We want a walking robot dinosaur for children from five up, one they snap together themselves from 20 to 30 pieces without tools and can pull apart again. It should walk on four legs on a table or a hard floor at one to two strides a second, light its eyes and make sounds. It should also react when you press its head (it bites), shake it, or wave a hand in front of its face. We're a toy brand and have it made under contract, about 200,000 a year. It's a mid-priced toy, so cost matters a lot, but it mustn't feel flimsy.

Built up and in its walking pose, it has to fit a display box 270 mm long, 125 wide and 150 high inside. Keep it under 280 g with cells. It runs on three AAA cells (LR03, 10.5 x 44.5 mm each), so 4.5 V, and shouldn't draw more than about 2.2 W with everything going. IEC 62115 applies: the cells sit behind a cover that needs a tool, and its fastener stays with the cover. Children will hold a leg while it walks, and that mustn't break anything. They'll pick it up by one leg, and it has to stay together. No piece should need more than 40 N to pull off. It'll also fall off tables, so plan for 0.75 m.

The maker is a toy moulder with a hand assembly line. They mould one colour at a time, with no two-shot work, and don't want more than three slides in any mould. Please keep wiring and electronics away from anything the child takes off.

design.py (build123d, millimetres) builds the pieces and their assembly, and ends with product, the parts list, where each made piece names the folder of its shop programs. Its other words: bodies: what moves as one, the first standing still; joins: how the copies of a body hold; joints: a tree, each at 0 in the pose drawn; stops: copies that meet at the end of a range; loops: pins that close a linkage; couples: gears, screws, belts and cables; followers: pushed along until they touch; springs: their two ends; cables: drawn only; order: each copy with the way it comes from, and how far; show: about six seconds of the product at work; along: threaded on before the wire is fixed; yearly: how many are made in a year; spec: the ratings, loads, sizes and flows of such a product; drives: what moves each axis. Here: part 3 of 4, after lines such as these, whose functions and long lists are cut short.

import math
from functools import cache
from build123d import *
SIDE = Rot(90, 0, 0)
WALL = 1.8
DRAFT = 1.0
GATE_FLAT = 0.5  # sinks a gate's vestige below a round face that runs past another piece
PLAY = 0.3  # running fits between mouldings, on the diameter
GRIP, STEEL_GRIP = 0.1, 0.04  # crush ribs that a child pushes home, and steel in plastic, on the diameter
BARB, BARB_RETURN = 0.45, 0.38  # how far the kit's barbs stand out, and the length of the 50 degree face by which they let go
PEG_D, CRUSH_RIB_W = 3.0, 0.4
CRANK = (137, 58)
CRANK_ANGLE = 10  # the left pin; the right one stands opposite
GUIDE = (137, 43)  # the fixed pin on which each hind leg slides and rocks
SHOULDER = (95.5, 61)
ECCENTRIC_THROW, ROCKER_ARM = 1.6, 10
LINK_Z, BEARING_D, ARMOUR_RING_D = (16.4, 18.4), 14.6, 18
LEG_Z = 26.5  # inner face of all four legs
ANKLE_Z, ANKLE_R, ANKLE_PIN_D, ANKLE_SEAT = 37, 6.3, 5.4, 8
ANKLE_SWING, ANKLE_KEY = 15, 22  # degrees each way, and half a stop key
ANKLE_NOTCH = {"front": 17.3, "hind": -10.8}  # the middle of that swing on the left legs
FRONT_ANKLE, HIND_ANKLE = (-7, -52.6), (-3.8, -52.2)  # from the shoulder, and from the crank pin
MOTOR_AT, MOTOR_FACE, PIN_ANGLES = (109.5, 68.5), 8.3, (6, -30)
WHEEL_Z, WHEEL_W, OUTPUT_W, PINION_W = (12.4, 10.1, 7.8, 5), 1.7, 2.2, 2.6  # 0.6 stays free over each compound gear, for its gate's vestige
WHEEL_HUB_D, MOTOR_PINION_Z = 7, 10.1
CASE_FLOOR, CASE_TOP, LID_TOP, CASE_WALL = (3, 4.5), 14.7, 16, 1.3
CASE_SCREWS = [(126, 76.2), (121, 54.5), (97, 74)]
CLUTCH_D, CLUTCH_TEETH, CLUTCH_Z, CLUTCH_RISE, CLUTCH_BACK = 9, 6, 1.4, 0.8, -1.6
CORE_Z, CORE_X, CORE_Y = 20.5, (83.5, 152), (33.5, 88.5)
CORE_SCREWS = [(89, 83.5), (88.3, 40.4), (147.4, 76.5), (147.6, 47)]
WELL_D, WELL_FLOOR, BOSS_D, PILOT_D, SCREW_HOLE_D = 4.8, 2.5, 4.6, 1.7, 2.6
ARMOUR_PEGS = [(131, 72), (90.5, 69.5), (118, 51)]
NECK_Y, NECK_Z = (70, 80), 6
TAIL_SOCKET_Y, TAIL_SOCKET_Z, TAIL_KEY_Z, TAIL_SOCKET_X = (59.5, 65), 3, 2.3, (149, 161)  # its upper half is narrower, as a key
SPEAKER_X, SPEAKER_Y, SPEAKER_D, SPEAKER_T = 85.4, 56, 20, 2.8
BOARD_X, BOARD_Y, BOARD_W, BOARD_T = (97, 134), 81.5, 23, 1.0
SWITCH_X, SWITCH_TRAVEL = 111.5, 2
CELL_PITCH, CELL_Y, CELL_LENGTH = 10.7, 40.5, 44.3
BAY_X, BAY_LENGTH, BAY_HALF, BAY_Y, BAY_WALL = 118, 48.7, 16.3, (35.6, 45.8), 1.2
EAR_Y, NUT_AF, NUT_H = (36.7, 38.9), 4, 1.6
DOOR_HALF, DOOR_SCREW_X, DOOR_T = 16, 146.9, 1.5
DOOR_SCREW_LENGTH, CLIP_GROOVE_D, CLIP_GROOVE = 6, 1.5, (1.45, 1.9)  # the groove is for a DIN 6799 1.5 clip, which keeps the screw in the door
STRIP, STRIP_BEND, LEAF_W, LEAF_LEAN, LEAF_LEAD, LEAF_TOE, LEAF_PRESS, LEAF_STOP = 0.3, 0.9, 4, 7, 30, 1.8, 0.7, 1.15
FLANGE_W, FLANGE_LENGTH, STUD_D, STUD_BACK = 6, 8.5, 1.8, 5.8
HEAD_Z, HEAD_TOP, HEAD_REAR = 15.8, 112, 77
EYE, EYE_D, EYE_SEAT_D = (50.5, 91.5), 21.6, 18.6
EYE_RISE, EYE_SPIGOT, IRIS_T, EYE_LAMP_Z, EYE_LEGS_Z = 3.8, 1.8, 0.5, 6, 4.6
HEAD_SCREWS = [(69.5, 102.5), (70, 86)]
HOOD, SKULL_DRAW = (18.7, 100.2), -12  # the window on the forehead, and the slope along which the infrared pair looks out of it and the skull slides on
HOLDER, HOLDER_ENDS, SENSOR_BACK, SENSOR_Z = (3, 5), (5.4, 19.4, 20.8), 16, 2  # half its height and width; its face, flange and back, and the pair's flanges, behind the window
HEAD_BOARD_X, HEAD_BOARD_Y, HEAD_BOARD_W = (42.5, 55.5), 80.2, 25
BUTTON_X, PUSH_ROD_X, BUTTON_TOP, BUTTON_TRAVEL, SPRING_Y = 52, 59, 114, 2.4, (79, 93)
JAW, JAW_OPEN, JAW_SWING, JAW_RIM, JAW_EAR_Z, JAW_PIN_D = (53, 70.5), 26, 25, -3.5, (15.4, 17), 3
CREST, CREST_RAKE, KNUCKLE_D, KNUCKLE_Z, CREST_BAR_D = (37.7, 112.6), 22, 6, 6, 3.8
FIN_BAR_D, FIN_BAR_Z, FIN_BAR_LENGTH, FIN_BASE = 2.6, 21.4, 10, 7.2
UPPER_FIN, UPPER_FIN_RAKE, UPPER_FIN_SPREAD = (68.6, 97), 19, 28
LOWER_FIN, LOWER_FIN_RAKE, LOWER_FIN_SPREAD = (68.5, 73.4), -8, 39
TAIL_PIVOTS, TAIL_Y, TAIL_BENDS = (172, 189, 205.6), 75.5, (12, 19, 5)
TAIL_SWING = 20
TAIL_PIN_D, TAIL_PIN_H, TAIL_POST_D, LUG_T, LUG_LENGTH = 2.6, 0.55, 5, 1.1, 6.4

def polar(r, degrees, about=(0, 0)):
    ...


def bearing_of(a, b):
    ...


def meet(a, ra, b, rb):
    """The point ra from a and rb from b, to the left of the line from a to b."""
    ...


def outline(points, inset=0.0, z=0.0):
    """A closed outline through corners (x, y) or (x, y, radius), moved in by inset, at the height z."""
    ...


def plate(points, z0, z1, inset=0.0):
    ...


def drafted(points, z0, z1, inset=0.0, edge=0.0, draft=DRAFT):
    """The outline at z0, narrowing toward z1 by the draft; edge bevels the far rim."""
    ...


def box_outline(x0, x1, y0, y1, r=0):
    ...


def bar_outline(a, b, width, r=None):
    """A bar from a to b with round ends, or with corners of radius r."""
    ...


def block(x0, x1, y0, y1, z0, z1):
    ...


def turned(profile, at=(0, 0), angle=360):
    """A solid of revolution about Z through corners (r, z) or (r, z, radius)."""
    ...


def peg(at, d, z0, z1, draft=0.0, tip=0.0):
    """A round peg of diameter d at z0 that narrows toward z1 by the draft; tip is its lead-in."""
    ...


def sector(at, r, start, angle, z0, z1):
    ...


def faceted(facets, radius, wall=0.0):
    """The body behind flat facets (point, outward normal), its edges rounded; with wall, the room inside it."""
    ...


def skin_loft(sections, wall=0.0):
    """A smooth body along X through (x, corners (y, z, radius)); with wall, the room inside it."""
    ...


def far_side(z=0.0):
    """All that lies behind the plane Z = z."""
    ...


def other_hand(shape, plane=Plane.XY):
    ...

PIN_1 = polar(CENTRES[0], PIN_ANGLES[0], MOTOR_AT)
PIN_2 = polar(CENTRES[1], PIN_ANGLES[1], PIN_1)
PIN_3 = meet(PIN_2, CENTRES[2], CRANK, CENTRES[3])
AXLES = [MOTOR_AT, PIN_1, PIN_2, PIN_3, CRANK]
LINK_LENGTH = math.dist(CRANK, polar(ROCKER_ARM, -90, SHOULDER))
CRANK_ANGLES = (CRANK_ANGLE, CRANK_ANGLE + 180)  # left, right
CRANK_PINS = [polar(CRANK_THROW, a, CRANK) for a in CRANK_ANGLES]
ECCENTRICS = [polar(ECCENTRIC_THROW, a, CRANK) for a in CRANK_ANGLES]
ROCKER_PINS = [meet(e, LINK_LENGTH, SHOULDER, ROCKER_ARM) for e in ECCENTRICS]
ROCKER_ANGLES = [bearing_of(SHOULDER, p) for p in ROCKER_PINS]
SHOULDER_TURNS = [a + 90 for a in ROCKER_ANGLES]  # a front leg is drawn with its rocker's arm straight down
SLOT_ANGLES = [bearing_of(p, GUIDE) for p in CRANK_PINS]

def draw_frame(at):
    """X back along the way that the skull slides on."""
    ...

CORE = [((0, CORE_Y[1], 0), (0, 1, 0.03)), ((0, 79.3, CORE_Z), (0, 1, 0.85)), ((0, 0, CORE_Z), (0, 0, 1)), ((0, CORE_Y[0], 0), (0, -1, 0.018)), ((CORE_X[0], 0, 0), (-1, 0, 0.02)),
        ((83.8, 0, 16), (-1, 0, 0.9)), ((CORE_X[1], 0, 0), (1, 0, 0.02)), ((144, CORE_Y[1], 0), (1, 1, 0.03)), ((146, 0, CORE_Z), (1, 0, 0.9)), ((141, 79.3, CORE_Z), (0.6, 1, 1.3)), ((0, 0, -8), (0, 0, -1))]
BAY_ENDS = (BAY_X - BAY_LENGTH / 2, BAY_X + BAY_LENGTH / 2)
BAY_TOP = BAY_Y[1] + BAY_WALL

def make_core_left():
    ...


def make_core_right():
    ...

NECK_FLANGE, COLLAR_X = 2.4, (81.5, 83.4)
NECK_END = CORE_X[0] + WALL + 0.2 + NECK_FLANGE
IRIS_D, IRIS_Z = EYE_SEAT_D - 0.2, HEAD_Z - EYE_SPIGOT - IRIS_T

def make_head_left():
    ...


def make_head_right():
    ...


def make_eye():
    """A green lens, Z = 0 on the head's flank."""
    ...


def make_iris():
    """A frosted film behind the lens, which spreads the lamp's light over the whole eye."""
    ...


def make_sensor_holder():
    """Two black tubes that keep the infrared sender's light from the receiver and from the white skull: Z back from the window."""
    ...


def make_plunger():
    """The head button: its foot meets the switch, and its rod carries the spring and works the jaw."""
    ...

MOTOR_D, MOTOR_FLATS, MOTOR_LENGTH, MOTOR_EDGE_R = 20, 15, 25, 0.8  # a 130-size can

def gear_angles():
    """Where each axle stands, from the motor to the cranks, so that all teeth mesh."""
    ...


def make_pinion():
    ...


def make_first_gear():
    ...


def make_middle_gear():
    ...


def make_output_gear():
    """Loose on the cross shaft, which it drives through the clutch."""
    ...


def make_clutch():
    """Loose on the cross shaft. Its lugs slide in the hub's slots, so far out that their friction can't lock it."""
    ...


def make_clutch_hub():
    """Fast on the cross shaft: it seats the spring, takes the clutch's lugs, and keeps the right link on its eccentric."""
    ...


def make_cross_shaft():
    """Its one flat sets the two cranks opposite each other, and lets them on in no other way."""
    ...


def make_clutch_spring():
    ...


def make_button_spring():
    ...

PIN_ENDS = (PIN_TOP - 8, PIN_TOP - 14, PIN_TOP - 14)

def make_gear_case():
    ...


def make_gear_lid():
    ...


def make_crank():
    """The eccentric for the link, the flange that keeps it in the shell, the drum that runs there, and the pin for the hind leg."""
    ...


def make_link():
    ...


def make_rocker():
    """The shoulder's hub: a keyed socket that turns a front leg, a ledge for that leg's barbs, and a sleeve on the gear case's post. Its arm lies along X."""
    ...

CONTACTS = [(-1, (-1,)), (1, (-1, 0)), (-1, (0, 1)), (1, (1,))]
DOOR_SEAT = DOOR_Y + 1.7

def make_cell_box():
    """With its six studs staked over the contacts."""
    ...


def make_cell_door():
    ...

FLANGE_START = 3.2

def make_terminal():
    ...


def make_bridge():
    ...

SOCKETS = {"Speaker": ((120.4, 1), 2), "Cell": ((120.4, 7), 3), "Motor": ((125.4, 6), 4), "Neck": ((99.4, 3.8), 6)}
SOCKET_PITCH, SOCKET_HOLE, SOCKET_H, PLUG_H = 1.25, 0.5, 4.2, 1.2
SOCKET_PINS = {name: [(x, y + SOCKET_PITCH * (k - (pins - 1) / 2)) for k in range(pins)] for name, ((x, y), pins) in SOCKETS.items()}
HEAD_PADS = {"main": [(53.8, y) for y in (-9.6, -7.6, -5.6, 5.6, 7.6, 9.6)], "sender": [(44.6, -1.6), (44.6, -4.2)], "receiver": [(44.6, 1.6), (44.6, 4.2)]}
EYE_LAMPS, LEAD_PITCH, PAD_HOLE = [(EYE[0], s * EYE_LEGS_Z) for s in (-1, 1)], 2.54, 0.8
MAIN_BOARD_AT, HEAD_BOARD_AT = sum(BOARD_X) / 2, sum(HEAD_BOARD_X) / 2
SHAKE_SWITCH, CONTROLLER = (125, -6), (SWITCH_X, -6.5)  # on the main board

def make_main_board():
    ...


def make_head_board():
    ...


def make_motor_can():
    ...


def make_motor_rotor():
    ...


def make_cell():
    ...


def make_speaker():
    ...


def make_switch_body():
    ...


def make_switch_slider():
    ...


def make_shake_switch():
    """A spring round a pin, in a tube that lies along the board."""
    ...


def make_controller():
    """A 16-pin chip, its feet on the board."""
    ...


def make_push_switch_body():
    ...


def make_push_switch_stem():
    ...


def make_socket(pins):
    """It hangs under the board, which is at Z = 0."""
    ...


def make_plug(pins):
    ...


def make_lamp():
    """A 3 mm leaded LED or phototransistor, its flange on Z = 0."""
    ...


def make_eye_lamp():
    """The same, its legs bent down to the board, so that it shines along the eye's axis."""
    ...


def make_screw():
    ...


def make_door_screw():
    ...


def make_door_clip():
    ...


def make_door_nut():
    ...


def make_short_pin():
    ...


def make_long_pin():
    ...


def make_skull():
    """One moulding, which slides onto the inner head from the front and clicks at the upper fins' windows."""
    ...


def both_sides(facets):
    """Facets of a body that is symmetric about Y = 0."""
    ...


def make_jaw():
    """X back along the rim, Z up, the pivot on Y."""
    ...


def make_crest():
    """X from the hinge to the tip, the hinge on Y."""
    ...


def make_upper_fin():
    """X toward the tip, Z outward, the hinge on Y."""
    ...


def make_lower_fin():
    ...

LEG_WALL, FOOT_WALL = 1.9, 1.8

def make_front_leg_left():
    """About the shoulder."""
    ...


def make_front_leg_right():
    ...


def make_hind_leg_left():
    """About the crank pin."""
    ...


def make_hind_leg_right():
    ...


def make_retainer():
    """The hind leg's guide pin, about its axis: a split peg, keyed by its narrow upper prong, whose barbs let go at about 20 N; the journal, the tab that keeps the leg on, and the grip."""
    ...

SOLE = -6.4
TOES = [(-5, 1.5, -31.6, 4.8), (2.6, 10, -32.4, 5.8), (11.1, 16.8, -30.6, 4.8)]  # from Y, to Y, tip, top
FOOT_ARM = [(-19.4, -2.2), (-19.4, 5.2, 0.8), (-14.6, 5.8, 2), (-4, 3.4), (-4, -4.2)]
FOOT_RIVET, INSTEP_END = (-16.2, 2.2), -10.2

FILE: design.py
def toe(y0, y1, tip, top, wall=0.0):
    return faceted([((tip, 0, SOLE), (-1, 0, 0.22)), ((tip + 2.4, 0, top - 0.4), (-0.2, 0, 1)), ((0, 0, top + 0.6), (0, 0, 1)), ((-13, 0, 0), (1, 0, 0.05)), ((0, 0, SOLE - 4), (0, 0, -1)),
                    ((-20, y0, SOLE), (-0.02, -1, 0.03)), ((-20, y1, SOLE), (-0.02, 1, 0.03)), ((tip + 3, y0 + 1.5, top - 0.3), (-0.1, -1, 0.8)), ((tip + 3, y1 - 1.5, top - 0.3), (-0.1, 1, 0.8))], 0.8, wall)


def instep(wall=0.0):
    y0, y1 = TOES[0][0] + 0.4, TOES[2][1] - 0.4
    return faceted([((-23, 0, SOLE), (-1, 0, 0.1)), ((INSTEP_END, 0, 0), (1, 0, 0.16)), ((INSTEP_END, 0, 0), (1, 0, -0.025)), ((0, y0, SOLE), (0, -1, 0.025)), ((0, y1, SOLE), (0, 1, 0.025)), ((0, 0, SOLE - 4), (0, 0, -1)),
                    ((-17, 0, 8.3), (-0.62, 0, 1)), ((-15.5, 0, 8.3), (0.5, 0, 1)), ((0, 4, 8.3), (0, -0.36, 1)), ((0, 8.5, 8.3), (0, 0.36, 1))], 0.8, wall)


@cache
def foot_room():
    with BuildPart() as room:
        add([toe(*t, FOOT_WALL) for t in TOES] + [instep(FOOT_WALL)])
        add(drafted(box_outline(-15, -5, 1.6, 12), SOLE - 1, 1.5))
    return room.part


def arm_pockets():
    return [drafted(box_outline(x0, x1, -4, -1.8, 0.6), -7, 2.4) for x0, x1 in ((-3, 3), (-12.6, -4.6))]


def make_foot_left():
    """X back, Z up, the ankle's axis on Y, which is 0 at the leg's outer face."""
    with BuildPart() as foot:
        add([toe(*t) for t in TOES] + [instep()])
        add(far_side(SOLE), mode=Mode.SUBTRACT)
        # Side arm, with its rivet, and the disc with its rib, tab and notches
        add([SIDE * drafted(FOOT_ARM, 0, 5.7, edge=0.6, draft=2) & drafted(box_outline(-25, 0, -5.6, -0.2), 0, s * 8) for s in (1, -1)])
        # Plinth under the arm, so that the foot draws from its mould
        add(drafted(box_outline(FOOT_ARM[0][0] - 0.2, INSTEP_END, -5.2, -3), 0, SOLE, draft=0.6))
        add(SIDE * turned([(0, 5), (2.1, 5), (1.9, 6.4, 0.8), (0, 6.6)], FOOT_RIVET))
        add(SIDE * turned([(0, 0.2), (5.9, 0.3), (5.9, 6.2, 0.9), (0, 6.8)]))
        add([drafted([(-5.8, -5), (-5.6, -6.6, 0.4), (0, -7.05, 20), (5.6, -6.6, 0.4), (5.8, -5)], 0, s * 1.3, edge=0.2) for s in (1, -1)])
        add(SIDE * plate([(4, -2.4), (8.4, -1.5, 1.2), (8.4, 1.5, 1.2), (4, 2.4)], 1.6, 4.4))
        add([drafted(box_outline(-1.1, 1.1, -8, -5.4), s * 7, s * 3.6, draft=3) for s in (1, -1)], mode=Mode.SUBTRACT)
        add(foot_room(), mode=Mode.SUBTRACT)
        add(arm_pockets(), mode=Mode.SUBTRACT)
        # Split pin, whose barbs let go at about 35 N, and the keys that meet the ankle's stops; its slit is wider inside the eye
        r, seat = ANKLE_PIN_D / 2, -ANKLE_SEAT - 0.05
        pin = turned([(0, 0.5), (r, 0.5), (r, seat), (r + BARB, seat - BARB_RETURN), (r + BARB, seat - 0.65), (r - 0.3, seat - 2.4), (0, seat - 2.4)])
        add(SIDE * pin & (SIDE * peg((0, 0), 2 * r, 1, -12) + block(-4, 4, 0, 12, -1.4, 1.4)))
        slit = [(1.1, 1.2, 1), (1.1, ANKLE_SEAT - 1), (0.75, ANKLE_SEAT), (0.75, 12)]
        add([drafted(slit + [(-x, *rest) for x, *rest in slit[::-1]], s * 3.4, 0) for s in (1, -1)], mode=Mode.SUBTRACT)
        add([SIDE * sector((0, 0), ANKLE_R - 1.4, turn - ANKLE_KEY, 2 * ANKLE_KEY, -1.2, 0.5) for turn in (0, 180)])
    return foot.part


def make_foot_right():
    return other_hand(make_foot_left(), Plane.XZ)


# ---------------------------------------------------------------- armour, collar, hip cover and tail
ARMOUR_GAP, ARMOUR_WALL = 0.2, 1.8
ARMOUR_Z = CORE_Z + ARMOUR_GAP + ARMOUR_WALL
ARMOUR = [((0, 0, ARMOUR_Z), (0, 0, 1)), ((0, 81.3, ARMOUR_Z), (0, 1, 1.02)), ((80, 55, 22), (-1, -0.05, 1.05)), ((79, 36, 16.5), (-0.55, -0.62, 1)),
          ((0, 0, -20), (0, 0, -1)), ((170, 0, 0), (1, 0, 0))]
RIB_DISC, ARMOUR_TOP = (125.6, 72.3), ARMOUR_Z + 1.2
CLAW_WALL = 3
ARMOUR_OUTLINE = [(105.6, 72), (106.2, 88.8, 1), (108.2, 89.4), (110.2, 91.4, 0.5), (112.2, 89.4), (114.2, 88.8, 1), (113.5, 74.6, 1.1), (116, 74.6, 1.1), (117.2, 88.4, 1), (119.3, 89), (121.4, 90.8, 0.5), (123.4, 89),
                  (125.4, 88.4, 1), (124.9, 78.2, 1.2), (127.6, 78.2, 1.2), (128.8, 87.8, 1), (130.8, 88.4), (132.8, 90.2, 0.5), (134.8, 88.4), (136.7, 87.8, 1), (135.5, 68.6, 2), (132.2, 65, 1), (131.6, 62, 2), (129.4, 59.6, 1),
                  (129.4, 48, 1), (88, 48.6, 2), (88.6, 40.5, 3), (81.4, 32.2, 0.8), (78.6, 33.6), (76.2, 33, 0.6), (75.2, 37.4, 0.6), (82.2, 43.5, 0.5), (81.3, 44.7, 0.5), (74.6, 38.9, 0.6), (72.2, 40.6), (69.6, 40.4, 0.6),
                  (69, 44.4, 0.8), (74, 50.4, 0.5), (73, 52.4, 0.8), (79.6, 67.5, 2), (86, 73, 3)]
ARMOUR_WINDOW = [(110, 62.6, 1), (127.2, 61.8, 1), (129.5, 63.4, 1.2), (129.6, 66.6, 1), (122.6, 66.8, 1), (119.7, 63.8, 0.5), (116.2, 67, 1), (115.6, 69.6, 1), (110, 69.4, 1)]
RIDGES = [((110, 74), (110.2, 90), 2.8), ((120.2, 66), (121.4, 89.4), 2.8), ((132, 70), (132.8, 88.8), 2.8), ((72, 43.2), (83, 52), 2.8), ((78.2, 35.6), (86.6, 43.6), 2.8)]
FLANK_PANELS = [[(110, 50), (117.4, 50), (117.4, 61), (110, 61.2)], [(118.8, 50), (120.4, 50), (120.4, 61), (118.8, 61)], [(121.6, 50), (123.2, 50), (123.2, 60.8), (121.6, 60.8)],
                [(124.6, 50), (128.2, 49.6), (128.2, 58), (126.4, 60.4), (124.6, 60.6)], [(75.8, 52.8), (81, 52.8), (81, 65)], [(81, 42.6), (85, 46.1), (84.2, 47.1), (80.2, 43.6)]]


def armour_form(wall=0.0):
    return faceted(ARMOUR, 8, wall)


def armour_bores():
    return [peg(SHOULDER, BEARING_D + PLAY, CORE_Z - 1, LEG_Z - 0.3, draft=0.6), peg(CRANK, BEARING_D + PLAY, CORE_Z - 1, ARMOUR_Z, draft=0.6)]

def armour_room():
    """Under the armour, whose claws are thicker where they stand clear of the core."""
    return armour_form(CLAW_WALL) + faceted(CORE, 2, -ARMOUR_GAP) + (armour_form(ARMOUR_WALL) & block(SHOULDER[0], 180, 0, 120, -30, 30))


def make_armour_left():
    with BuildPart() as armour:
        add(armour_form())
        add([armour_form(-0.7) & drafted(bar_outline(a, b, w, 0.8), 8, 25, inset=-0.3) for a, b, w in RIDGES])
        add(armour_room(), mode=Mode.SUBTRACT)
        add(drafted(ARMOUR_OUTLINE, 5.5, 26, draft=0.6), mode=Mode.INTERSECT)
        add([plate(panel, 10, 25) - armour_form(0.6) for panel in FLANK_PANELS], mode=Mode.SUBTRACT)
        add(plate(ARMOUR_WINDOW, CORE_Z, 25), mode=Mode.SUBTRACT)
        add(plate(box_outline(106.5, 118, 70.8, 73, 0.4), ARMOUR_Z - 0.5, ARMOUR_TOP))
        add(turned([(0, ARMOUR_Z - ARMOUR_WALL), (5.5, ARMOUR_Z - ARMOUR_WALL), (5.4, ARMOUR_TOP, 0.5), (0, ARMOUR_TOP)], RIB_DISC))
        add([block(120, 131, RIB_DISC[1] + y - 0.4, RIB_DISC[1] + y + 0.4, 23.2, 25) & peg(RIB_DISC, 8.2, 23, 25) for y in (-3, -1.5, 0, 1.5, 3)], mode=Mode.SUBTRACT)
        # Ring round the shoulder's bearing, by which the front leg keeps the armour on its pegs
        add(peg(SHOULDER, ARMOUR_RING_D, ARMOUR_Z - 0.5, LEG_Z - 0.3, draft=DRAFT))
        add(armour_bores(), mode=Mode.SUBTRACT)
        # The pegs locate it, and three crush ribs on the rear one grip at about 20 N
        add([peg(at, PEG_D - 0.15, ARMOUR_Z - 1, CORE_Z - WALL, tip=0.3) for at in ARMOUR_PEGS])
        ribs = [plate(bar_outline(ARMOUR_PEGS[0], polar(PEG_D, 90 + 120 * k, ARMOUR_PEGS[0]), CRUSH_RIB_W), CORE_Z - WALL, ARMOUR_Z) for k in range(3)]
        add([peg(ARMOUR_PEGS[0], PEG_D + GRIP, ARMOUR_Z - 1, CORE_Z - 1.5, tip=0.3) & one for one in ribs])
    return armour.part


def make_armour_right():
    return other_hand(make_armour_left())


# Down the flank, then round the springy finger whose barb catches under the neck
COLLAR_HALF = [(7.4, 97.6, 2), (17.4, 85, 4), (17.4, 68.4, 1), (NECK_Z + 2.8, 68.4, 0.4), (NECK_Z + 2.8, NECK_Y[1], 0.6), (NECK_Z + 1.5, NECK_Y[1], 0.6), (NECK_Z + 1.5, 68.4, 0.3), (NECK_Z + 0.5, 68.4),
               (NECK_Z - 0.8, 69.6), (NECK_Z - 0.8, NECK_Y[0]), (NECK_Z + 0.1, NECK_Y[0]), (NECK_Z + 0.1, NECK_Y[1] + 0.05, 0.3)]
COLLAR_OUTLINE = COLLAR_HALF + [(-x, *rest) for x, *rest in COLLAR_HALF[::-1]]


def make_collar():
    """Drawn from the front: X across, Y up, Z back from the nose."""
    with BuildPart() as collar:
        add(plate(COLLAR_OUTLINE, *COLLAR_X))
        for s in (1, -1):
            add(drafted(box_outline(s * 15.6, s * 17.2, 68.6, 84.5, 0.4), COLLAR_X[0] + 0.2, 75.5))
            gusset = Plane.YZ * plate([(88.9, 83), (97.4, 83), (97.2, 85.8, 0.8), (89.9, 94.4, 0.4), (89.1, 94.4, 0.3)], s * 4, s * 8)
            add(gusset & drafted(box_outline(s * 5, s * 7, 80, 99), COLLAR_X[1] - 0.2, 95))
    return collar.part


HIP_BAND = [(143, 22.9, 94.6), (149, 22.8, 93.2), (155, 22.4, 91.8), (161, 21.6, 90.4)]  # X, half width, top
HIP_SHELL = both_sides([((159, 0, 87.6), (0.7, 0, 1)), ((159, 8, 83), (0.62, 0.7, 0.62)), ((152, 19.2, 72), (0.95, 1, 0.18)), ((153, 20, 60), (0.75, 1, -0.05)), ((161.6, 0, 82), (1, 0, 0.18)),
                        ((165, 0, 63), (1, 0, -0.22)), ((146, 22.6, 0), (0.03, 1, 0)), ((0, 0, 30), (0.03, 0, -1)), ((130, 0, 0), (-1, 0, 0))])
HIP_FRONT = [(120, 110), (153.2, 110), (143.7, 76.5), (146, 68), (152.3, 62), (152.3, 46.2), (170, 41), (170, 20), (120, 20)]


def hip_band(wall=0.0):
    band = skin_loft([(x, [(-half, 60), (half, 60), (half, top, half - 1.5), (-half, top, half - 1.5)]) for x, half, top in HIP_BAND], wall)
    return band.split(Plane((160.2 - wall, 0, 90.5), z_dir=(1, 0, -0.44)), Keep.BOTTOM)


@cache
def hip_skin():
    with BuildPart() as skin:
        add([faceted(HIP_SHELL, 2), hip_band()])
    return skin.part


@cache
def hip_room():
    with BuildPart() as room:
        add([faceted(HIP_SHELL, 2, 1.7), hip_band(1.7)])
        add(SIDE * plate(HIP_FRONT, -30, 30))
        add(Plane.YZ * drafted(box_outline(-TAIL_SOCKET_Z - 0.25, TAIL_SOCKET_Z + 0.25, TAIL_SOCKET_Y[0] - 0.8, TAIL_SOCKET_Y[1] + 0.8), 158, 168))
        for s in (1, -1):
            add(Plane.YZ * drafted(box_outline(s * 6, s * 15, 56.6, 58.2, 0.5), 155, 168))
        # Ribs that seat the cover on the core
        for y0, y1 in ((69, 70.6), (53, 54.6)):
            add(Plane.YZ * drafted(box_outline(-7, 7, y0, y1), 166, CORE_X[1] + 0.05, inset=-0.15), mode=Mode.SUBTRACT)
    return room.part


def make_hip_cover():
    with BuildPart() as cover:
        add(hip_skin())
        add(hip_room(), mode=Mode.SUBTRACT)
    return cover.part


def symmetric(points, half, edge=0.0, draft=DRAFT):
    """A side outline that is drafted both ways from the centre plane."""
    return [drafted(points, 0, s * half, edge=edge, draft=draft) for s in (1, -1)]


def upright(profile, x=0):
    """A solid of revolution about the side frame's Y."""
    return Pos(x, 0) * Rot(-90, 0, 0) * turned(profile)


POST_SEAT, POST_HEAD = 68.2, 83.2
ROOT_FORK, MIDDLE_FORK = 4.2, 3.2  # half the gap between the lugs
BARREL_R, ROOT_ROOM = 3, 5.5


def make_tail_stem():
    with BuildPart() as stem:
        (y0, y1), x, r = TAIL_SOCKET_Y, TAIL_PIVOTS[0], TAIL_POST_D / 2
        add(symmetric([(164.9, 58.3), (173.8, 58.2, 1), (179.2, 65.4, 0.5), (164.9, 65.5)], 4.2, edge=0.6))
        # Tongue, keyed by its narrow upper half and split only inside the socket; its barbs catch behind the core's rear wall and let go at about 20 N
        catch, split, mid, half = CORE_X[1] - WALL - 0.05, TAIL_SOCKET_X[1] - 2, (y0 + y1) / 2, (y1 - y0) / 2 - 0.03
        prong = [(166, 0), (split, 0), (split, 1.3, 0.8), (catch - 2.8, 1.45), (catch - 2.8, half - 0.4), (catch - 0.7, half + BARB), (catch - BARB_RETURN, half + BARB), (catch, half), (166, half)]
        for s, z in ((1, TAIL_KEY_Z - 0.05), (-1, TAIL_SOCKET_Z - 0.05)):
            add(plate([(px, mid + s * py, *r) for px, py, *r in prong], -z, z))
        add(plate(box_outline(TAIL_SOCKET_X[1] + 0.4, 166, mid - half, mid + half), 0.05 - TAIL_SOCKET_Z, TAIL_SOCKET_Z - 0.05))
        add([drafted(box_outline(split + 2.8, 164.6, mid - 1, mid + 1, 0.6), s * TAIL_SOCKET_Z, s * 0.9) for s in (1, -1)], mode=Mode.SUBTRACT)
        # Split post with two barbs, and the block in front of it that the root swings against
        add(upright([(0, 65), (3.5, 65), (3.5, POST_SEAT - 0.2), (r, POST_SEAT - 0.1), (r, POST_HEAD + 1.2), (r - 0.6, POST_HEAD + 2.3), (0, POST_HEAD + 2.4)], x))
        add(upright([(0, POST_HEAD - 0.2), (r, POST_HEAD - 0.2), (r + BARB, POST_HEAD + 0.25), (r + BARB, POST_HEAD + 0.55), (r - 0.6, POST_HEAD + 2.3), (0, POST_HEAD + 2.3)], x) & block(160, 180, 60, 90, -1.2, 1.2))
        add(plate(box_outline(x - 0.65, x + 0.65, 75, 90, 0.6), -3, 3), mode=Mode.SUBTRACT)
        add(symmetric(box_outline(x - 6.1, x - 4.2, 65, 72.6, 0.4), 3.7))
        add([drafted(box_outline(167, 174, 60, 63.8, 0.8), s * 4.5, s * 1.2) for s in (1, -1)], mode=Mode.SUBTRACT)
        add([peg((x, y), 1.8, s * 4, s * 0.6, draft=DRAFT) for y in (66.6, 71) for s in (1, -1)], mode=Mode.SUBTRACT)
    return stem.part


def tail_fork(x, half_gap, root, half_width):
    """Two springy lugs, with pins that are ramped toward the next segment's barrel and snap into it, and between them the web that it swings against."""
    parts = symmetric(box_outline(root - 0.5, x - BARREL_R - 0.3, TAIL_Y - half_gap + 1.1, TAIL_Y + half_gap - 1.1), half_width, draft=0.6)
    for s in (1, -1):
        face, r = TAIL_Y + s * half_gap, TAIL_PIN_D / 2
        parts += symmetric(box_outline(root - 0.5, x + 3, face, face + s * LUG_T), 3.2, draft=0.7)
        ramp = plate([(x - 2, face + s * 0.5), (x + r + 1.1, face + s * 0.5), (x + r - 1.2, face - s * TAIL_PIN_H), (x - 2, face - s * TAIL_PIN_H)], -2, 2)
        parts.append(upright(box_outline(0, r, face - 1, face + 1), x) & ramp)
    return parts


def fork_corners(x, half_gap):
    """What is taken off the lugs' ends to round them."""
    return Rot(-90, 0, 0) * (block(x, x + 4, -4, 4, TAIL_Y - half_gap - 2, TAIL_Y + half_gap + 2) - peg((x, 0), 5.9, 60, 90))


def tail_barrel(half, wing, neck):
    """The barrel on its neck, with a flat for the gate, and the wings that meet the web at each end of the swing."""
    swing = math.radians(TAIL_SWING)
    front = (wing * math.sin(swing) - BARREL_R - 0.3) / math.cos(swing)
    barrel = upright([(0, TAIL_Y - half), (2.4, TAIL_Y - half + 0.05), (BARREL_R, TAIL_Y - half + 0.5), (BARREL_R, TAIL_Y + half - 0.5), (2.4, TAIL_Y + half - 0.05), (0, TAIL_Y + half)])
    barrel -= block(-2 * BARREL_R, GATE_FLAT - BARREL_R, 60, 90, -BARREL_R, BARREL_R)
    return [barrel, *symmetric(box_outline(front - 0.08, front + 2.4, TAIL_Y - half + 0.6, TAIL_Y + half - 0.6), wing, draft=0.8), *symmetric(box_outline(0, neck, TAIL_Y - half + 0.4, TAIL_Y + half - 0.4), 1.8)]


def tail_bore(low):
    return upright([(0, low), (TAIL_PIN_D / 2 + 0.1, low), (TAIL_PIN_D / 2 + 0.1, TAIL_Y + 5), (0, TAIL_Y + 5)])


def tail_tube(front, rear):
    """A tapering segment between two sections (X, bottom, top, half width)."""
    sections = [[(low - 0.1, 0), (low, half * 0.82, half * 0.35), (top - 0.3, half, half * 0.9), (top, 0)] for _, low, top, half in (front, rear)]
    return [Solid.make_loft([Plane.YZ * outline([(y, s * z, *r) for y, z, *r in corners], 0, row[0]) for corners, row in zip(sections, (front, rear))], ruled=True) for s in (1, -1)]


def root_room():
    """Cored from below, round the sleeve that turns on the stem's post."""
    with BuildPart() as room:
        add(Rot(-90, 0, 0) * drafted([(-12, -ROOT_ROOM), (8.6, -ROOT_ROOM, 3), (8.6, ROOT_ROOM, 3), (-12, ROOT_ROOM)], 50, 84, inset=-0.33, edge=2.6))
        add(upright([(0, POST_SEAT), (3.8, POST_SEAT), (4.2, 86), (0, 86)]), mode=Mode.SUBTRACT)
        add(upright([(0, 60), (TAIL_POST_D / 2 + 0.32, 60), (TAIL_POST_D / 2 + 0.1, POST_HEAD - 0.2), (0, POST_HEAD - 0.2)]))
    return room.part


def root_counterbore():
    return upright([(0, POST_HEAD - 0.2), (3.15, POST_HEAD - 0.2), (3.45, 102), (0, 102)])


def tail_root_solid():
    length = TAIL_PIVOTS[1] - TAIL_PIVOTS[0]
    lugs = length - LUG_LENGTH
    with BuildPart() as root:
        add(tail_tube((-7.4, 65.7, 87.6, 9.2), (14.4, 66.6, 85.4, 7.9)))
        add([drafted([(-12, 92), (-5.6, 88), (-7, 82, 4), (-5.2, 74), (-4.6, 64), (-12, 64)], s * 12, 0, inset=-0.3) for s in (1, -1)], mode=Mode.SUBTRACT)
        add([drafted([(-9, 86), (-5.4, 86), (-0.8, 73.5, 1), (-3.4, 64), (-9, 64)], s * 12, s * 7.2) for s in (1, -1)], mode=Mode.SUBTRACT)
        add([turned([(0, s * 7), (1.9, s * 7), (1.8, s * 9.7, 0.8), (0, s * 9.9)], (0.8, 78.7)) for s in (1, -1)])
        add([drafted([(0.2, 73.6), (lugs - 0.3, 74, 0.5), (lugs - 0.3, 79), (1, 80)], s * 6, s * 8.9, edge=0.4) for s in (1, -1)])
        add([drafted(box_outline(lugs, 16, TAIL_Y - ROOT_FORK - 2.9, TAIL_Y + ROOT_FORK + 2.9, 0.6), s * 11, 0) for s in (1, -1)], mode=Mode.SUBTRACT)
        add(tail_fork(length, ROOT_FORK, lugs, 7.4))
        add(fork_corners(length, ROOT_FORK), mode=Mode.SUBTRACT)
        add([drafted(box_outline(lugs, lugs + 1.7, TAIL_Y - 1.8, TAIL_Y + 1.8, 0.5), s * 8, s * 2.5) for s in (1, -1)], mode=Mode.SUBTRACT)
    return root.part


def make_tail_root():
    """About its pivot on the stem."""
    with BuildPart() as root:
        add(tail_root_solid())
        add([root_room(), root_counterbore()], mode=Mode.SUBTRACT)
    return root.part


def middle_room():
    return [Rot(-90, 0, 0) * drafted(box_outline(5.4, 8.4, -3.7, 3.7, 1.2), 60, 79.6, inset=-0.3), tail_bore(60)]


def tail_middle_solid():
    length = TAIL_PIVOTS[2] - TAIL_PIVOTS[1]
    lugs = length - LUG_LENGTH
    with BuildPart() as middle:
        add(tail_tube((1, 67, 84.2, 7.4), (lugs + 1, 68.8, 81.2, 6)))
        add(Rot(-90, 0, 0) * plate([(-2, 12), (4.6, 12), (3.3, 0), (4.6, -12), (-2, -12)], 60, 90), mode=Mode.SUBTRACT)
        add([drafted(box_outline(lugs, 16, 60, 90), s * 9, 0) for s in (1, -1)], mode=Mode.SUBTRACT)
        add(tail_barrel(ROOT_FORK - 0.1, 6.8, 5))
        add([turned([(0, s * 4), (1.6, s * 4), (1.5, s * 7.6, 0.8), (0, s * 7.8)], (8.2, 74.8)) for s in (1, -1)])
        add([drafted([(5, 76.8, 0.4), (7, 72.4, 0.6), (lugs - 0.1, 73, 0.4), (lugs - 0.1, 76.6, 0.4)], s * 4.5, s * 7, edge=0.2) for s in (1, -1)])
        add(tail_fork(length, MIDDLE_FORK, lugs, 5.4))
        add(fork_corners(length, MIDDLE_FORK), mode=Mode.SUBTRACT)
    return middle.part


def make_tail_middle():
    """About its pivot in the root."""
    with BuildPart() as middle:
        add(tail_middle_solid())
        add(middle_room(), mode=Mode.SUBTRACT)
    return middle.part


BLADE_FOOT, BLADE_RAKE = (-2.1, 64.3), 40
BLADE = [(2.5, -4.2, 3), (9, -7.2, 5), (19, -7.2, 2), (21.5, -9.8, 2), (38, -9, 22), (53.5, 0, 3.8), (38, 9, 22), (21.5, 9.8, 2), (19, 7.2, 2), (9, 7.2, 5), (2.5, 4.2, 3)]


def blade_bore():
    return upright([(0, TAIL_Y - MIDDLE_FORK), (TAIL_PIN_D / 2 + 0.1, TAIL_Y - MIDDLE_FORK), (TAIL_PIN_D / 2 + 0.1, 80), (2, 110), (0, 110)])


def tail_blade_solid():
    lie = Pos(*BLADE_FOOT) * Rot(0, 0, BLADE_RAKE) * Rot(-90, 0, 0)
    with BuildPart() as blade:
        add(lie * plate(BLADE, -3, 3) & lie * (Plane.YZ * plate([(-11, -0.7), (0, -1.5), (11, -0.7), (11, 0.7), (0, 1.4), (-11, 0.7)], -1, 56)))
        add(symmetric([(9, 75.5), (7, 78.5), (8.2, 82.2, 1), (16, 87.4, 20), (32.5, 96.2, 0.5), (31, 93.3)], 1.7, edge=0.7))
        add(symmetric([(3.4, 69.8), (3.4, 80, 0.8), (13, 78.6), (12.2, 77)], 3, edge=0.4))
        add([drafted([(5.2, 73.6, 0.3), (5.2, 78.1, 0.3), (9.6, 77.4, 0.3)], s * 4, 0) for s in (1, -1)], mode=Mode.SUBTRACT)
        add(tail_barrel(MIDDLE_FORK - 0.1, 4.8, 4))
    return blade.part


def make_tail_blade():
    """About its pivot in the middle segment."""
    with BuildPart() as blade:
        add(tail_blade_solid())
        add(blade_bore(), mode=Mode.SUBTRACT)
    return blade.part


# ---------------------------------------------------------------- assembly
def on_side(at=(0, 0), turn=0, z=0, over=False):
    """A place in the side frame; over turns a piece to face the right flank."""
    return SIDE * Pos(*at, z) * Rot(0, 0, turn) * Rot(180 * over, 0, 0)


def point(at, z=0):
    """A point of the side frame, in the robot's."""
    return [at[0], -z, at[1]]


def fin_place(at, rake, spread, side):
    return on_side(at, rake, side * FIN_BAR_Z, side < 0) * Rot(0, -spread, 0)


def ankle_at(pivot, ankle, turn):
    return polar(math.hypot(*ankle), bearing_of((0, 0), ankle) + turn, pivot)


def toes_down(height):
    """How far a foot droops from an ankle at that height, until its middle toe meets the floor."""
    toe = (-TOES[1][2], -SOLE)
    return math.degrees(math.asin(height / math.hypot(*toe))) - bearing_of((0, 0), toe)


def foot_place(name, side):
    return Pos(*point(ANKLES[name], side * ANKLE_Z)) * Rot(0, -FOOT_TILT[name], 0)


def contact_place(end, cells):
    return Pos(BAY_X + end * BAY_LENGTH / 2, CELL_PITCH * sum(cells) / len(cells), BAY_TOP) * Rot(0, 0, 90 + 90 * end)


def socket_place(name):
    return Pos(*SOCKETS[name][0], BOARD_Y)


def tail_places():
    places, at, heading = [], (TAIL_PIVOTS[0], 0), 0
    for bend, x, following in zip(TAIL_BENDS, TAIL_PIVOTS, TAIL_PIVOTS[1:] + (0,)):
        heading += bend
        places.append(Pos(*at) * Rot(0, 0, heading) * SIDE)
        at = polar(following - x, heading, at)
    return places


FRONT_TURN, HIND_TURN = ROCKER_ANGLES[1] - ROCKER_ANGLES[0], SLOT_ANGLES[1] - SLOT_ANGLES[0]  # the right legs against the left
ANKLES = {"left front": ankle_at(SHOULDER, FRONT_ANKLE, 0), "right front": ankle_at(SHOULDER, FRONT_ANKLE, FRONT_TURN),
          "left hind": ankle_at(CRANK_PINS[0], HIND_ANKLE, 0), "right hind": ankle_at(CRANK_PINS[1], HIND_ANKLE, HIND_TURN)}
FOOT_TILT = {name: toes_down(height) for name, (_, height) in ANKLES.items()}
GEAR_ANGLES = gear_angles()
TAIL_PLACES = tail_places()
UPPER_FINS = [fin_place(UPPER_FIN, UPPER_FIN_RAKE, UPPER_FIN_SPREAD, s) for s in (1, -1)]
LOWER_FINS = [fin_place(LOWER_FIN, LOWER_FIN_RAKE, LOWER_FIN_SPREAD, s) for s in (1, -1)]
HOLDER_PLACE = SIDE * draw_frame(HOOD) * Rot(0, 90, 0)
SENSOR_PLACES = [HOLDER_PLACE * Pos(s * SENSOR_Z, 0, SENSOR_BACK) * Rot(180, 0, 90) for s in (-1, 1)]
BOARD_TOP, HEAD_BOARD_TOP = BOARD_Y + BOARD_T, HEAD_BOARD_Y + BOARD_T

if __name__ == "__main__":
    screw, lamp, cell, eye, retainer, long_pin = make_screw(), make_lamp(), make_cell(), make_eye(), make_retainer(), make_long_pin()
    crank, link, rocker, middle_gear, terminal, bridge = make_crank(), make_link(), make_rocker(), make_middle_gear(), make_terminal(), make_bridge()
    upper_fin, lower_fin, foot_left, foot_right = make_upper_fin(), make_lower_fin(), make_foot_left(), make_foot_right()
    iris, eye_lamp = make_iris(), make_eye_lamp()
    assembly = Compound(children=[
        SIDE * make_core_right(),  # Core right-1
        SIDE * make_core_left(),  # Core left-1
        *[on_side(at, z=WELL_FLOOR) * screw for at in CORE_SCREWS + HEAD_SCREWS],  # Screw
        *[on_side(at, z=CASE_FLOOR[0], over=True) * screw for at in CASE_SCREWS],  # Screw
        SIDE * make_gear_case(),  # Gear case-1
        SIDE * make_gear_lid(),  # Gear lid-1
        on_side(MOTOR_AT, z=MOTOR_FACE) * make_motor_can(),  # Motor can-1
        on_side(MOTOR_AT, z=MOTOR_FACE) * make_motor_rotor(),  # Motor rotor-1
        on_side(MOTOR_AT, GEAR_ANGLES[0], MOTOR_PINION_Z) * make_pinion(),  # Pinion-1
        on_side(PIN_1, z=PIN_ENDS[0]) * make_short_pin(),  # Short pin-1
        *[on_side(at, z=PIN_ENDS[1]) * long_pin for at in (PIN_2, PIN_3)],  # Long pin
        on_side(PIN_1, GEAR_ANGLES[1], WHEEL_Z[0]) * make_first_gear(),  # First gear-1
        *[on_side(AXLES[k], GEAR_ANGLES[k], WHEEL_Z[k - 1]) * middle_gear for k in (2, 3)],  # Middle gear
        on_side(CRANK, CRANK_ANGLE) * make_output_gear(),  # Output gear-1
        on_side(CRANK, CRANK_ANGLE) * make_clutch(),  # Clutch-1
        on_side(CRANK, z=CLUTCH_BACK, over=True) * make_clutch_spring(),  # Clutch spring-1
        on_side(CRANK, CRANK_ANGLE) * make_clutch_hub(),  # Clutch hub-1
        on_side(CRANK, CRANK_ANGLE) * make_cross_shaft(),  # Cross shaft-1
        *[on_side(CRANK, CRANK_ANGLES[k], over=k) * crank for k in (0, 1)],  # Crank
        *[on_side(ECCENTRICS[k], bearing_of(ECCENTRICS[k], ROCKER_PINS[k]), over=k) * link for k in (0, 1)],  # Link
        *[on_side(SHOULDER, ROCKER_ANGLES[k], over=k) * rocker for k in (0, 1)],  # Rocker
        Pos(BAY_X, 0) * make_cell_box(),  # Cell box-1
        *[contact_place(*c) * terminal for c in CONTACTS[::3]],  # Terminal
        *[contact_place(*c) * bridge for c in CONTACTS[1:3]],  # Bridge
        *[Pos(BAY_X - way * CELL_LENGTH / 2, y, CELL_Y) * Rot(0, 90 * way, 0) * cell for y, way in ((-CELL_PITCH, 1), (0, -1), (CELL_PITCH, 1))],  # Cell
        Pos(BAY_X, 0) * make_cell_door(),  # Cell door-1
        Pos(DOOR_SCREW_X, 0, EAR_Y[1]) * make_door_nut(),  # Door nut-1
        Pos(DOOR_SCREW_X, 0, DOOR_SEAT) * Rot(180, 0, 0) * make_door_screw(),  # Door screw-1
        Pos(DOOR_SCREW_X, 0, DOOR_SEAT + CLIP_GROOVE[0]) * make_door_clip(),  # Door clip-1
        Pos(MAIN_BOARD_AT, 0, BOARD_Y) * make_main_board(),  # Main board-1
        socket_place("Speaker") * make_socket(SOCKETS["Speaker"][1]),  # Speaker socket-1
        socket_place("Speaker") * make_plug(SOCKETS["Speaker"][1]),  # Speaker plug-1
        socket_place("Cell") * make_socket(SOCKETS["Cell"][1]),  # Cell socket-1
        socket_place("Cell") * make_plug(SOCKETS["Cell"][1]),  # Cell plug-1
        socket_place("Motor") * make_socket(SOCKETS["Motor"][1]),  # Motor socket-1
        socket_place("Motor") * make_plug(SOCKETS["Motor"][1]),  # Motor plug-1
        socket_place("Neck") * make_socket(SOCKETS["Neck"][1]),  # Neck socket-1
        socket_place("Neck") * make_plug(SOCKETS["Neck"][1]),  # Neck plug-1
        Pos(SWITCH_X, 0, BOARD_TOP) * make_switch_body(),  # Switch body-1
        Pos(SWITCH_X - SWITCH_TRAVEL / 2, 0, BOARD_TOP) * make_switch_slider(),  # Switch slider-1
        Pos(*SHAKE_SWITCH, BOARD_TOP) * make_shake_switch(),  # Shake switch-1
        Pos(*CONTROLLER, BOARD_TOP) * make_controller(),  # Controller-1
        Pos(SPEAKER_X, 0, SPEAKER_Y) * Rot(0, 90, 0) * make_speaker(),  # Speaker-1
        SIDE * make_head_right(),  # Head right-1
        SIDE * make_head_left(),  # Head left-1
        *[on_side(EYE, z=s * HEAD_Z, over=s < 0) * eye for s in (1, -1)],  # Eye
        *[on_side(EYE, z=s * IRIS_Z, over=s < 0) * iris for s in (1, -1)],  # Iris
        Pos(HEAD_BOARD_AT, 0, HEAD_BOARD_Y) * make_head_board(),  # Head board-1
        *[on_side(EYE, 90 - 90 * s, s * EYE_LAMP_Z, s < 0) * eye_lamp for s in (1, -1)],  # Eye lamp
        HOLDER_PLACE * make_sensor_holder(),  # Sensor holder-1
        SENSOR_PLACES[0] * lamp,  # Infrared sender-1
        SENSOR_PLACES[1] * lamp,  # Infrared receiver-1
        Pos(BUTTON_X, 0, HEAD_BOARD_TOP) * make_push_switch_body(),  # Push switch body-1
        Pos(BUTTON_X, 0, HEAD_BOARD_TOP) * make_push_switch_stem(),  # Push switch stem-1
        SIDE * make_plunger(),  # Plunger-1
        Pos(PUSH_ROD_X, 0, SPRING_Y[0]) * make_button_spring(),  # Button spring-1
        Plane.YZ * make_collar(),  # Collar-1
        SIDE * make_skull(),  # Skull-1
        Pos(*point(JAW)) * Rot(0, -JAW_OPEN, 0) * make_jaw(),  # Jaw-1
        Pos(*point(CREST)) * Rot(0, -CREST_RAKE, 0) * make_crest(),  # Crest-1
        *[place * upper_fin for place in UPPER_FINS],  # Upper fin
        *[place * lower_fin for place in LOWER_FINS],  # Lower fin
        SIDE * make_armour_left(),  # Armour left-1
        SIDE * make_armour_right(),  # Armour right-1
        on_side(SHOULDER, SHOULDER_TURNS[0]) * make_front_leg_left(),  # Front leg left-1
        on_side(SHOULDER, SHOULDER_TURNS[1]) * make_front_leg_right(),  # Front leg right-1
        on_side(CRANK_PINS[0]) * make_hind_leg_left(),  # Hind leg left-1
        on_side(CRANK_PINS[1], HIND_TURN) * make_hind_leg_right(),  # Hind leg right-1
        *[on_side(GUIDE, 180 * k, over=k) * retainer for k in (0, 1)],  # Retainer
        *[foot_place(name, 1) * foot_left for name in ("left front", "left hind")],  # Foot left
        *[foot_place(name, -1) * foot_right for name in ("right front", "right hind")],  # Foot right
        make_hip_cover(),  # Hip cover-1
        SIDE * make_tail_stem(),  # Tail stem-1
        TAIL_PLACES[0] * make_tail_root(),  # Tail root-1
        TAIL_PLACES[1] * make_tail_middle(),  # Tail middle-1
        TAIL_PLACES[2] * make_tail_blade(),  # Tail blade-1
    ])

WHITE, GREY, DARK, CHARCOAL, NATURAL = "#f1f0ea plastic", "#7c858c plastic", "#4a5057 plastic", "#3d3a3a plastic", "#e9e6da plastic"
ACETAL = "acetal (POM)"
MADE = [("ABS", DARK, ["Core left", "Core right", "Head left", "Head right", "Cell box", "Cell door"]),
        ("ABS", WHITE, ["Skull", "Armour left", "Armour right", "Foot left", "Foot right"]),
        ("ABS", CHARCOAL, ["Jaw", "Crest", "Upper fin", "Lower fin", "Collar", "Hip cover"]),
        ("ABS", GREY, ["Front leg left", "Front leg right", "Hind leg left", "Hind leg right", "Tail root", "Tail middle", "Tail blade"]),
        ("ABS", NATURAL, ["Gear case", "Gear lid"]),
        ("ABS", "black plastic", ["Sensor holder"]),
        (ACETAL, NATURAL, ["Pinion", "First gear", "Middle gear", "Output gear", "Clutch", "Clutch hub", "Link"]),
        (ACETAL, DARK, ["Crank", "Rocker", "Plunger", "Tail stem"]),
        (ACETAL, GREY, ["Retainer"]),
        ("PC", "#46e010 plastic", ["Eye"]),
        ("PET", "clear", ["Iris"]),
        ("cold-heading steel C10C", "steel", ["Cross shaft"]),
        ("spring steel", "steel", ["Clutch spring", "Button spring"]),
        ("phosphor bronze", "nickel", ["Terminal", "Bridge"]),
        ("FR4", "green", ["Main board", "Head board"])]
MOTOR = "130 DC motor 4.5 V 1 W, 9000 rpm, knurled shaft"
SLIDE_SWITCH, PUSH_SWITCH = "slide switch SS-12D00 G5 50 V 0.5 A", "momentary push switch 7 x 7 x 12, travel 2.5, 30 V 0.1 A"

BOUGHT = {
    "Screw": {"bought": "TAPPING 2.2x9.5"}, "Door nut": {"bought": "ISO4032 M2"}, "Door clip": {"bought": "DIN6799 1.5"},
    "Door screw": {"bought": "captive pan head screw M2x6, grooved for a clip", "finish": "zinc steel", "material": "steel", "threads": [{"male": True, "d": 2, "pitch": 0.4, "from": [0, 0, -CLIP_GROOVE[1]], "to": [0, 0, -DOOR_SCREW_LENGTH]}]},
    **{f"{name} {half}": {"bought": f"keyed wire-to-board {half}, {pins} pins at {SOCKET_PITCH} mm, 1 A", "finish": "white plastic", "grams": 0.1} for name, (_, pins) in SOCKETS.items() for half in ("socket", "plug")},
    "Short pin": {"bought": "ISO2338 2x8"}, "Long pin": {"bought": "ISO2338 2x14"}, "Cell": {"bought": "CELL AAA", "grams": 11.5},
    "Motor can": {"bought": MOTOR, "finish": "zinc steel", "material": "steel", "grams": 11},
    "Motor rotor": {"bought": MOTOR, "finish": "steel", "material": "steel", "grams": 6},
    "Speaker": {"bought": "speaker 20 mm 8 ohm 0.5 W", "finish": "black plastic", "grams": 3},
    "Switch body": {"bought": SLIDE_SWITCH, "finish": "nickel", "grams": 0.3}, "Switch slider": {"bought": SLIDE_SWITCH, "finish": "black plastic", "grams": 0.05},
    "Shake switch": {"bought": "spring shake switch, tube 3.4 x 8 mm, 2 pins", "finish": "nickel", "grams": 0.2},
    "Controller": {"bought": "toy sound and motor controller, SOP-16, 2.4 to 5.5 V", "finish": "black plastic", "grams": 0.15},
    "Push switch body": {"bought": PUSH_SWITCH, "finish": "black plastic", "grams": 0.5}, "Push switch stem": {"bought": PUSH_SWITCH, "finish": "white plastic", "grams": 0.1},
    "Eye lamp": {"bought": "green LED 3 mm, diffused, 100 degrees, 2.1 V 20 mA, legs formed", "finish": "#46e010 plastic", "grams": 0.1},
    "Infrared sender": {"bought": "infrared LED 3 mm 940 nm 1.2 V 20 mA", "finish": "clear", "grams": 0.1},
    "Infrared receiver": {"bought": "phototransistor 3 mm 940 nm, with daylight filter", "finish": "black plastic", "grams": 0.1},
}
PIECES = {name: {"folder": name.lower().replace(" ", "_"), "material": material, "finish": finish} for material, finish, names in MADE for name in names} | BOUGHT
# The contacts' leaves are drawn as they leave the die, pressing into the cells
for springy in ("Terminal", "Bridge"):
    PIECES[springy]["flexible"] = True

ACROSS, UP = [0, -1, 0], [0, 0, 1]
LEFT, RIGHT, BACK, ABOVE, BELOW = [0, -1, 0], [0, 1, 0], [1, 0, 0], [0, 0, 1], [0, 0, -1]
HANDS = [("left", 1), ("right", -1)]
FEET = {"left front": "Foot left-1", "left hind": "Foot left-2", "right front": "Foot right-1", "right hind": "Foot right-2"}
LEGS = {"left front": "Front leg left-1", "left hind": "Hind leg left-1", "right front": "Front leg right-1", "right hind": "Hind leg right-1"}
FINS = {"left upper fin": ("Upper fin-1", UPPER_FINS[0]), "right upper fin": ("Upper fin-2", UPPER_FINS[1]),
        "left lower fin": ("Lower fin-1", LOWER_FINS[0]), "right lower fin": ("Lower fin-2", LOWER_FINS[1])}
FIN_RANGES = {"Upper": [-44, 23], "Lower": [-21, 14]}  # opening is positive; the lower fin swings from the shoulder to the cheek's boss
TAIL = {"tail root": "Tail root-1", "tail middle": "Tail middle-1", "tail blade": "Tail blade-1"}
CREST_RANGE = [-9.3, 160]  # from the skull's rear bar until it lies forward on the brow
TRAIN = {"rotor": "Pinion-1", "first gear": "First gear-1", "second gear": "Middle gear-1", "third gear": "Middle gear-2", "cranks": "Output gear-1"}


def way(place, direction):
    return list((place * Pos(*direction)).position - place.position)


def hinge(name, on, at, axis=ACROSS, **more):
    return {"name": name, "type": "hinge", "on": on, "moves": name, "at": list(at), "axis": list(axis), **more}


def ankle_range(name):
    """The foot's keys against the ends of the notches in the leg."""
    side, end = name.split()
    off = ANKLE_NOTCH[end] + (side == "right") * (FRONT_TURN if end == "front" else HIND_TURN) - FOOT_TILT[name]
    return [round(off - ANKLE_SWING, 2), round(off + ANKLE_SWING, 2)]


def stride(turn):
    """The cranks so far on, with the front feet's toes resting on the floor and the tail swaying."""
    move = {"cranks": turn, **{name: round(15 * math.cos(math.radians(turn)) - bend, 1) for name, bend in zip(TAIL, TAIL_BENDS)}}
    for (side, _), crank, drawn in zip(HANDS, CRANK_ANGLES, ROCKER_ANGLES):
        arm = bearing_of(SHOULDER, meet(polar(ECCENTRIC_THROW, crank + turn, CRANK), LINK_LENGTH, SHOULDER, ROCKER_ARM))
        tilt = toes_down(ankle_at(SHOULDER, FRONT_ANKLE, arm - ROCKER_ANGLES[0])[1])
        move[f"{side} front foot"] = round(tilt - FOOT_TILT[f"{side} front"] - arm + drawn, 1)
    return move


def put(*copies, side=None, travel=30, **more):
    return {"put": list(copies), **({"from": side, "travel": travel} if side else {}), **more}


def screws(first, last):
    return [f"Screw-{k}" for k in range(first, last + 1)]


def lead(colour, *points):
    """A 30 AWG lead inside the core or the head, through (place, direction) pairs."""
    return {"d": 0.8, "finish": f"{colour} plastic", "through": [["core", list(at), list(heading)] for at, heading in points]}


def plug_end(name, pin):
    return (*SOCKET_PINS[name][pin], BOARD_Y - SOCKET_H - PLUG_H), UP


def neck_lead(k, colour):
    (x, y), pin, lane = HEAD_PADS["main"][k], SOCKET_PINS["Neck"][k], 1.2 * (k - 2.5)
    return lead(colour, ((x, y, HEAD_BOARD_TOP), UP), ((x + 3.6, y, HEAD_BOARD_TOP + 4.2), BACK), ((x + 9, y * 0.9, HEAD_BOARD_TOP + 0.4), [0.5, -y / 40, -0.85]),
                ((HEAD_REAR - 3, lane, 75), BACK), ((NECK_END + 0.5, lane, 75), BACK), ((pin[0] - 3.4, pin[1], 72.4), BACK), plug_end("Neck", k))


def sensor_lead(k, s, pad, colour):
    """From the infrared sender (k = 0) or receiver, out of the back of their holder and down to the head board."""
    place = SENSOR_PLACES[k]
    end, back = [(place * Pos(s * LEAD_PITCH / 2, 0, z)).position for z in (-2, SENSOR_BACK - HOLDER_ENDS[2] - 1.5)]
    return lead(colour, (end, way(place, (0, 0, -1))), (back, way(place, (0, 0, -1))), ((pad[0], pad[1], back.Z - 4.5), BELOW), ((*pad, HEAD_BOARD_TOP), BELOW))


# Supply: three AAA cells, 4.5 V, at most 0.45 A, as the controller pauses the legs during sounds (the clutch slips at a fifth of the motor's stalling torque), by the 3-pin plug, through the slide switch,
# a 0.5 A resettable fuse and the transistor Q3 that guards against reversed cells, all on the main board.
# Motor: transistor Q1 with its flyback diode, on the red and blue leads and the 4-pin plug; their loop lets the plug be held outside the open right side.
# Speaker: transistor Q2, on the two yellow leads and the 2-pin plug. The shake switch is on the main board.
# Head board: six leads through the neck to the 6-pin plug (4.5 V, eyes, button, infrared out, infrared in, ground); it carries the eye lamps and the button,
# and feeds the infrared pair by four leads. The controller reads the receiver with the sender on and off, and takes the difference.
# The slide switch is the stop: it cuts everything. There is no brake and no encoder.
MOTOR_END = MOTOR_LENGTH - MOTOR_FACE - 1.5
CABLES = [
    lead("black", ((BAY_ENDS[0] + FLANGE_START + 0.3, -CELL_PITCH + 2.4, BAY_TOP + STRIP), UP), ((101, -6, 51.5), [1, 0.5, 0]), ((114, 5.7, 53), [1, 0.1, 0.2]), ((120.4, 5.7, 62), UP), plug_end("Cell", 0)),
    lead("red", ((BAY_ENDS[1] - FLANGE_LENGTH + 0.4, CELL_PITCH - 2.4, BAY_TOP + STRIP), UP), ((130, 8.2, 50.6), [-1, 0, 0.2]), ((120.4, 8.2, 62), UP), plug_end("Cell", 2)),
    *[lead(colour, ((MOTOR_AT[0] + MOTOR_FLATS / 2, MOTOR_END, MOTOR_AT[1] + up), BACK), ((133, MOTOR_END - 1, 69.5 + up / 2), BACK), ((137 + pin / 2, 10.5 + pin / 3, 69.5 + up / 2), LEFT),
           ((130, SOCKET_PINS["Motor"][pin][1], 69.5 + up / 2), [-1, 0, 0]), plug_end("Motor", pin)) for colour, up, pin in (("red", 2, 0), ("blue", -2, 3))],
    *[lead("yellow", ((SPEAKER_X + SPEAKER_T, y, SPEAKER_Y - 7), BACK), ((102, y, 53.5), BACK), ((114, y, 55), [1, 0, 0.3]), ((x, y, 63), UP), plug_end("Speaker", pin)) for pin, (x, y) in enumerate(SOCKET_PINS["Speaker"])],
    *[neck_lead(k, colour) for k, colour in enumerate(("red", "green", "white", "orange", "blue", "black"))],
    *[sensor_lead(k, s, pad, colour) for k, pads in enumerate((HEAD_PADS["sender"], HEAD_PADS["receiver"])) for s, pad, colour in zip((-1, 1), pads, ("black", "red") if k == 0 else ("red", "black"))],
]

product = {
    "name": "Walking robot dinosaur",
    "yearly": 200000,
    "pieces": PIECES,
    "bodies": {
        "core": ["Core right-1"],
        "rotor": ["Motor rotor-1", "Pinion-1"],
        **{name: [TRAIN[name]] for name in ("first gear", "second gear", "third gear")},
        # The clutch is taken as engaged; above about 50 mN m the output gear slips on the shaft
        "cranks": ["Cross shaft-1", "Output gear-1", "Clutch-1", "Clutch spring-1", "Clutch hub-1", "Crank-1", "Crank-2"],
        **{f"{side} link": [f"Link-{k}"] for k, (side, _) in enumerate(HANDS, 1)},
        **{f"{side} front leg": [f"Rocker-{k}", LEGS[f"{side} front"]] for k, (side, _) in enumerate(HANDS, 1)},
        **{f"{side} hind leg": [LEGS[f"{side} hind"]] for side, _ in HANDS},
        **{f"{name} foot": [foot] for name, foot in FEET.items()},
        "jaw": ["Jaw-1"], "crest": ["Crest-1"], "plunger": ["Plunger-1"], "push switch": ["Push switch stem-1"], "switch": ["Switch slider-1"],
        **{name: [copy] for name, (copy, _) in FINS.items()},
        **{name: [copy] for name, copy in TAIL.items()},
    },
    "joins": [
        ["Pinion-1", "Motor rotor-1", "press"],
        *[[pin, "Gear case-1", "press"] for pin in ("Short pin-1", "Long pin-1", "Long pin-2")],
        ["Motor can-1", "Gear case-1", "press"],
        *[[copy, "Cross shaft-1", "press"] for copy in ("Crank-1", "Crank-2", "Clutch hub-1")],
        *[[copy, "Cell box-1", "stake"] for copy in ("Terminal-1", "Terminal-2", "Bridge-1", "Bridge-2")],
        ["Door nut-1", "Cell box-1", "press"],
        *[[copy, "Main board-1", "solder"] for copy in ("Switch body-1", "Shake switch-1", "Controller-1")],
        *[join for name in SOCKETS for join in ([f"{name} socket-1", "Main board-1", "solder"], [f"{name} plug-1", f"{name} socket-1", "press"])],
        *[[copy, "Head board-1", "solder"] for copy in ("Eye lamp-1", "Eye lamp-2", "Push switch body-1")],
        *[[copy, "Sensor holder-1", "glue"] for copy in ("Infrared sender-1", "Infrared receiver-1")],
        ["Crest-1", "Skull-1", "snap"],
        *[[a, b, "snap"] for side, _ in HANDS for a, b in (("Collar-1", f"Head {side}-1"), ("Tail stem-1", f"Core {side}-1"))],
        *[join for k, (side, _) in enumerate(HANDS, 1) for join in (
            [f"Eye-{k}", f"Head {side}-1", "glue"], ["Skull-1", f"Head {side}-1", "snap"], [f"Armour {side}-1", f"Core {side}-1", "press"],
            [f"Retainer-{k}", f"Core {side}-1", "snap"], [LEGS[f"{side} front"], f"Rocker-{k}", "snap"])],
        *[[FEET[name], LEGS[name], "snap"] for name in FEET],
        *[[copy, "Skull-1", "snap"] for copy, _ in FINS.values()],
        *[[a, b, "snap"] for a, b in zip(TAIL.values(), ("Tail stem-1", *TAIL.values()))],
    ],
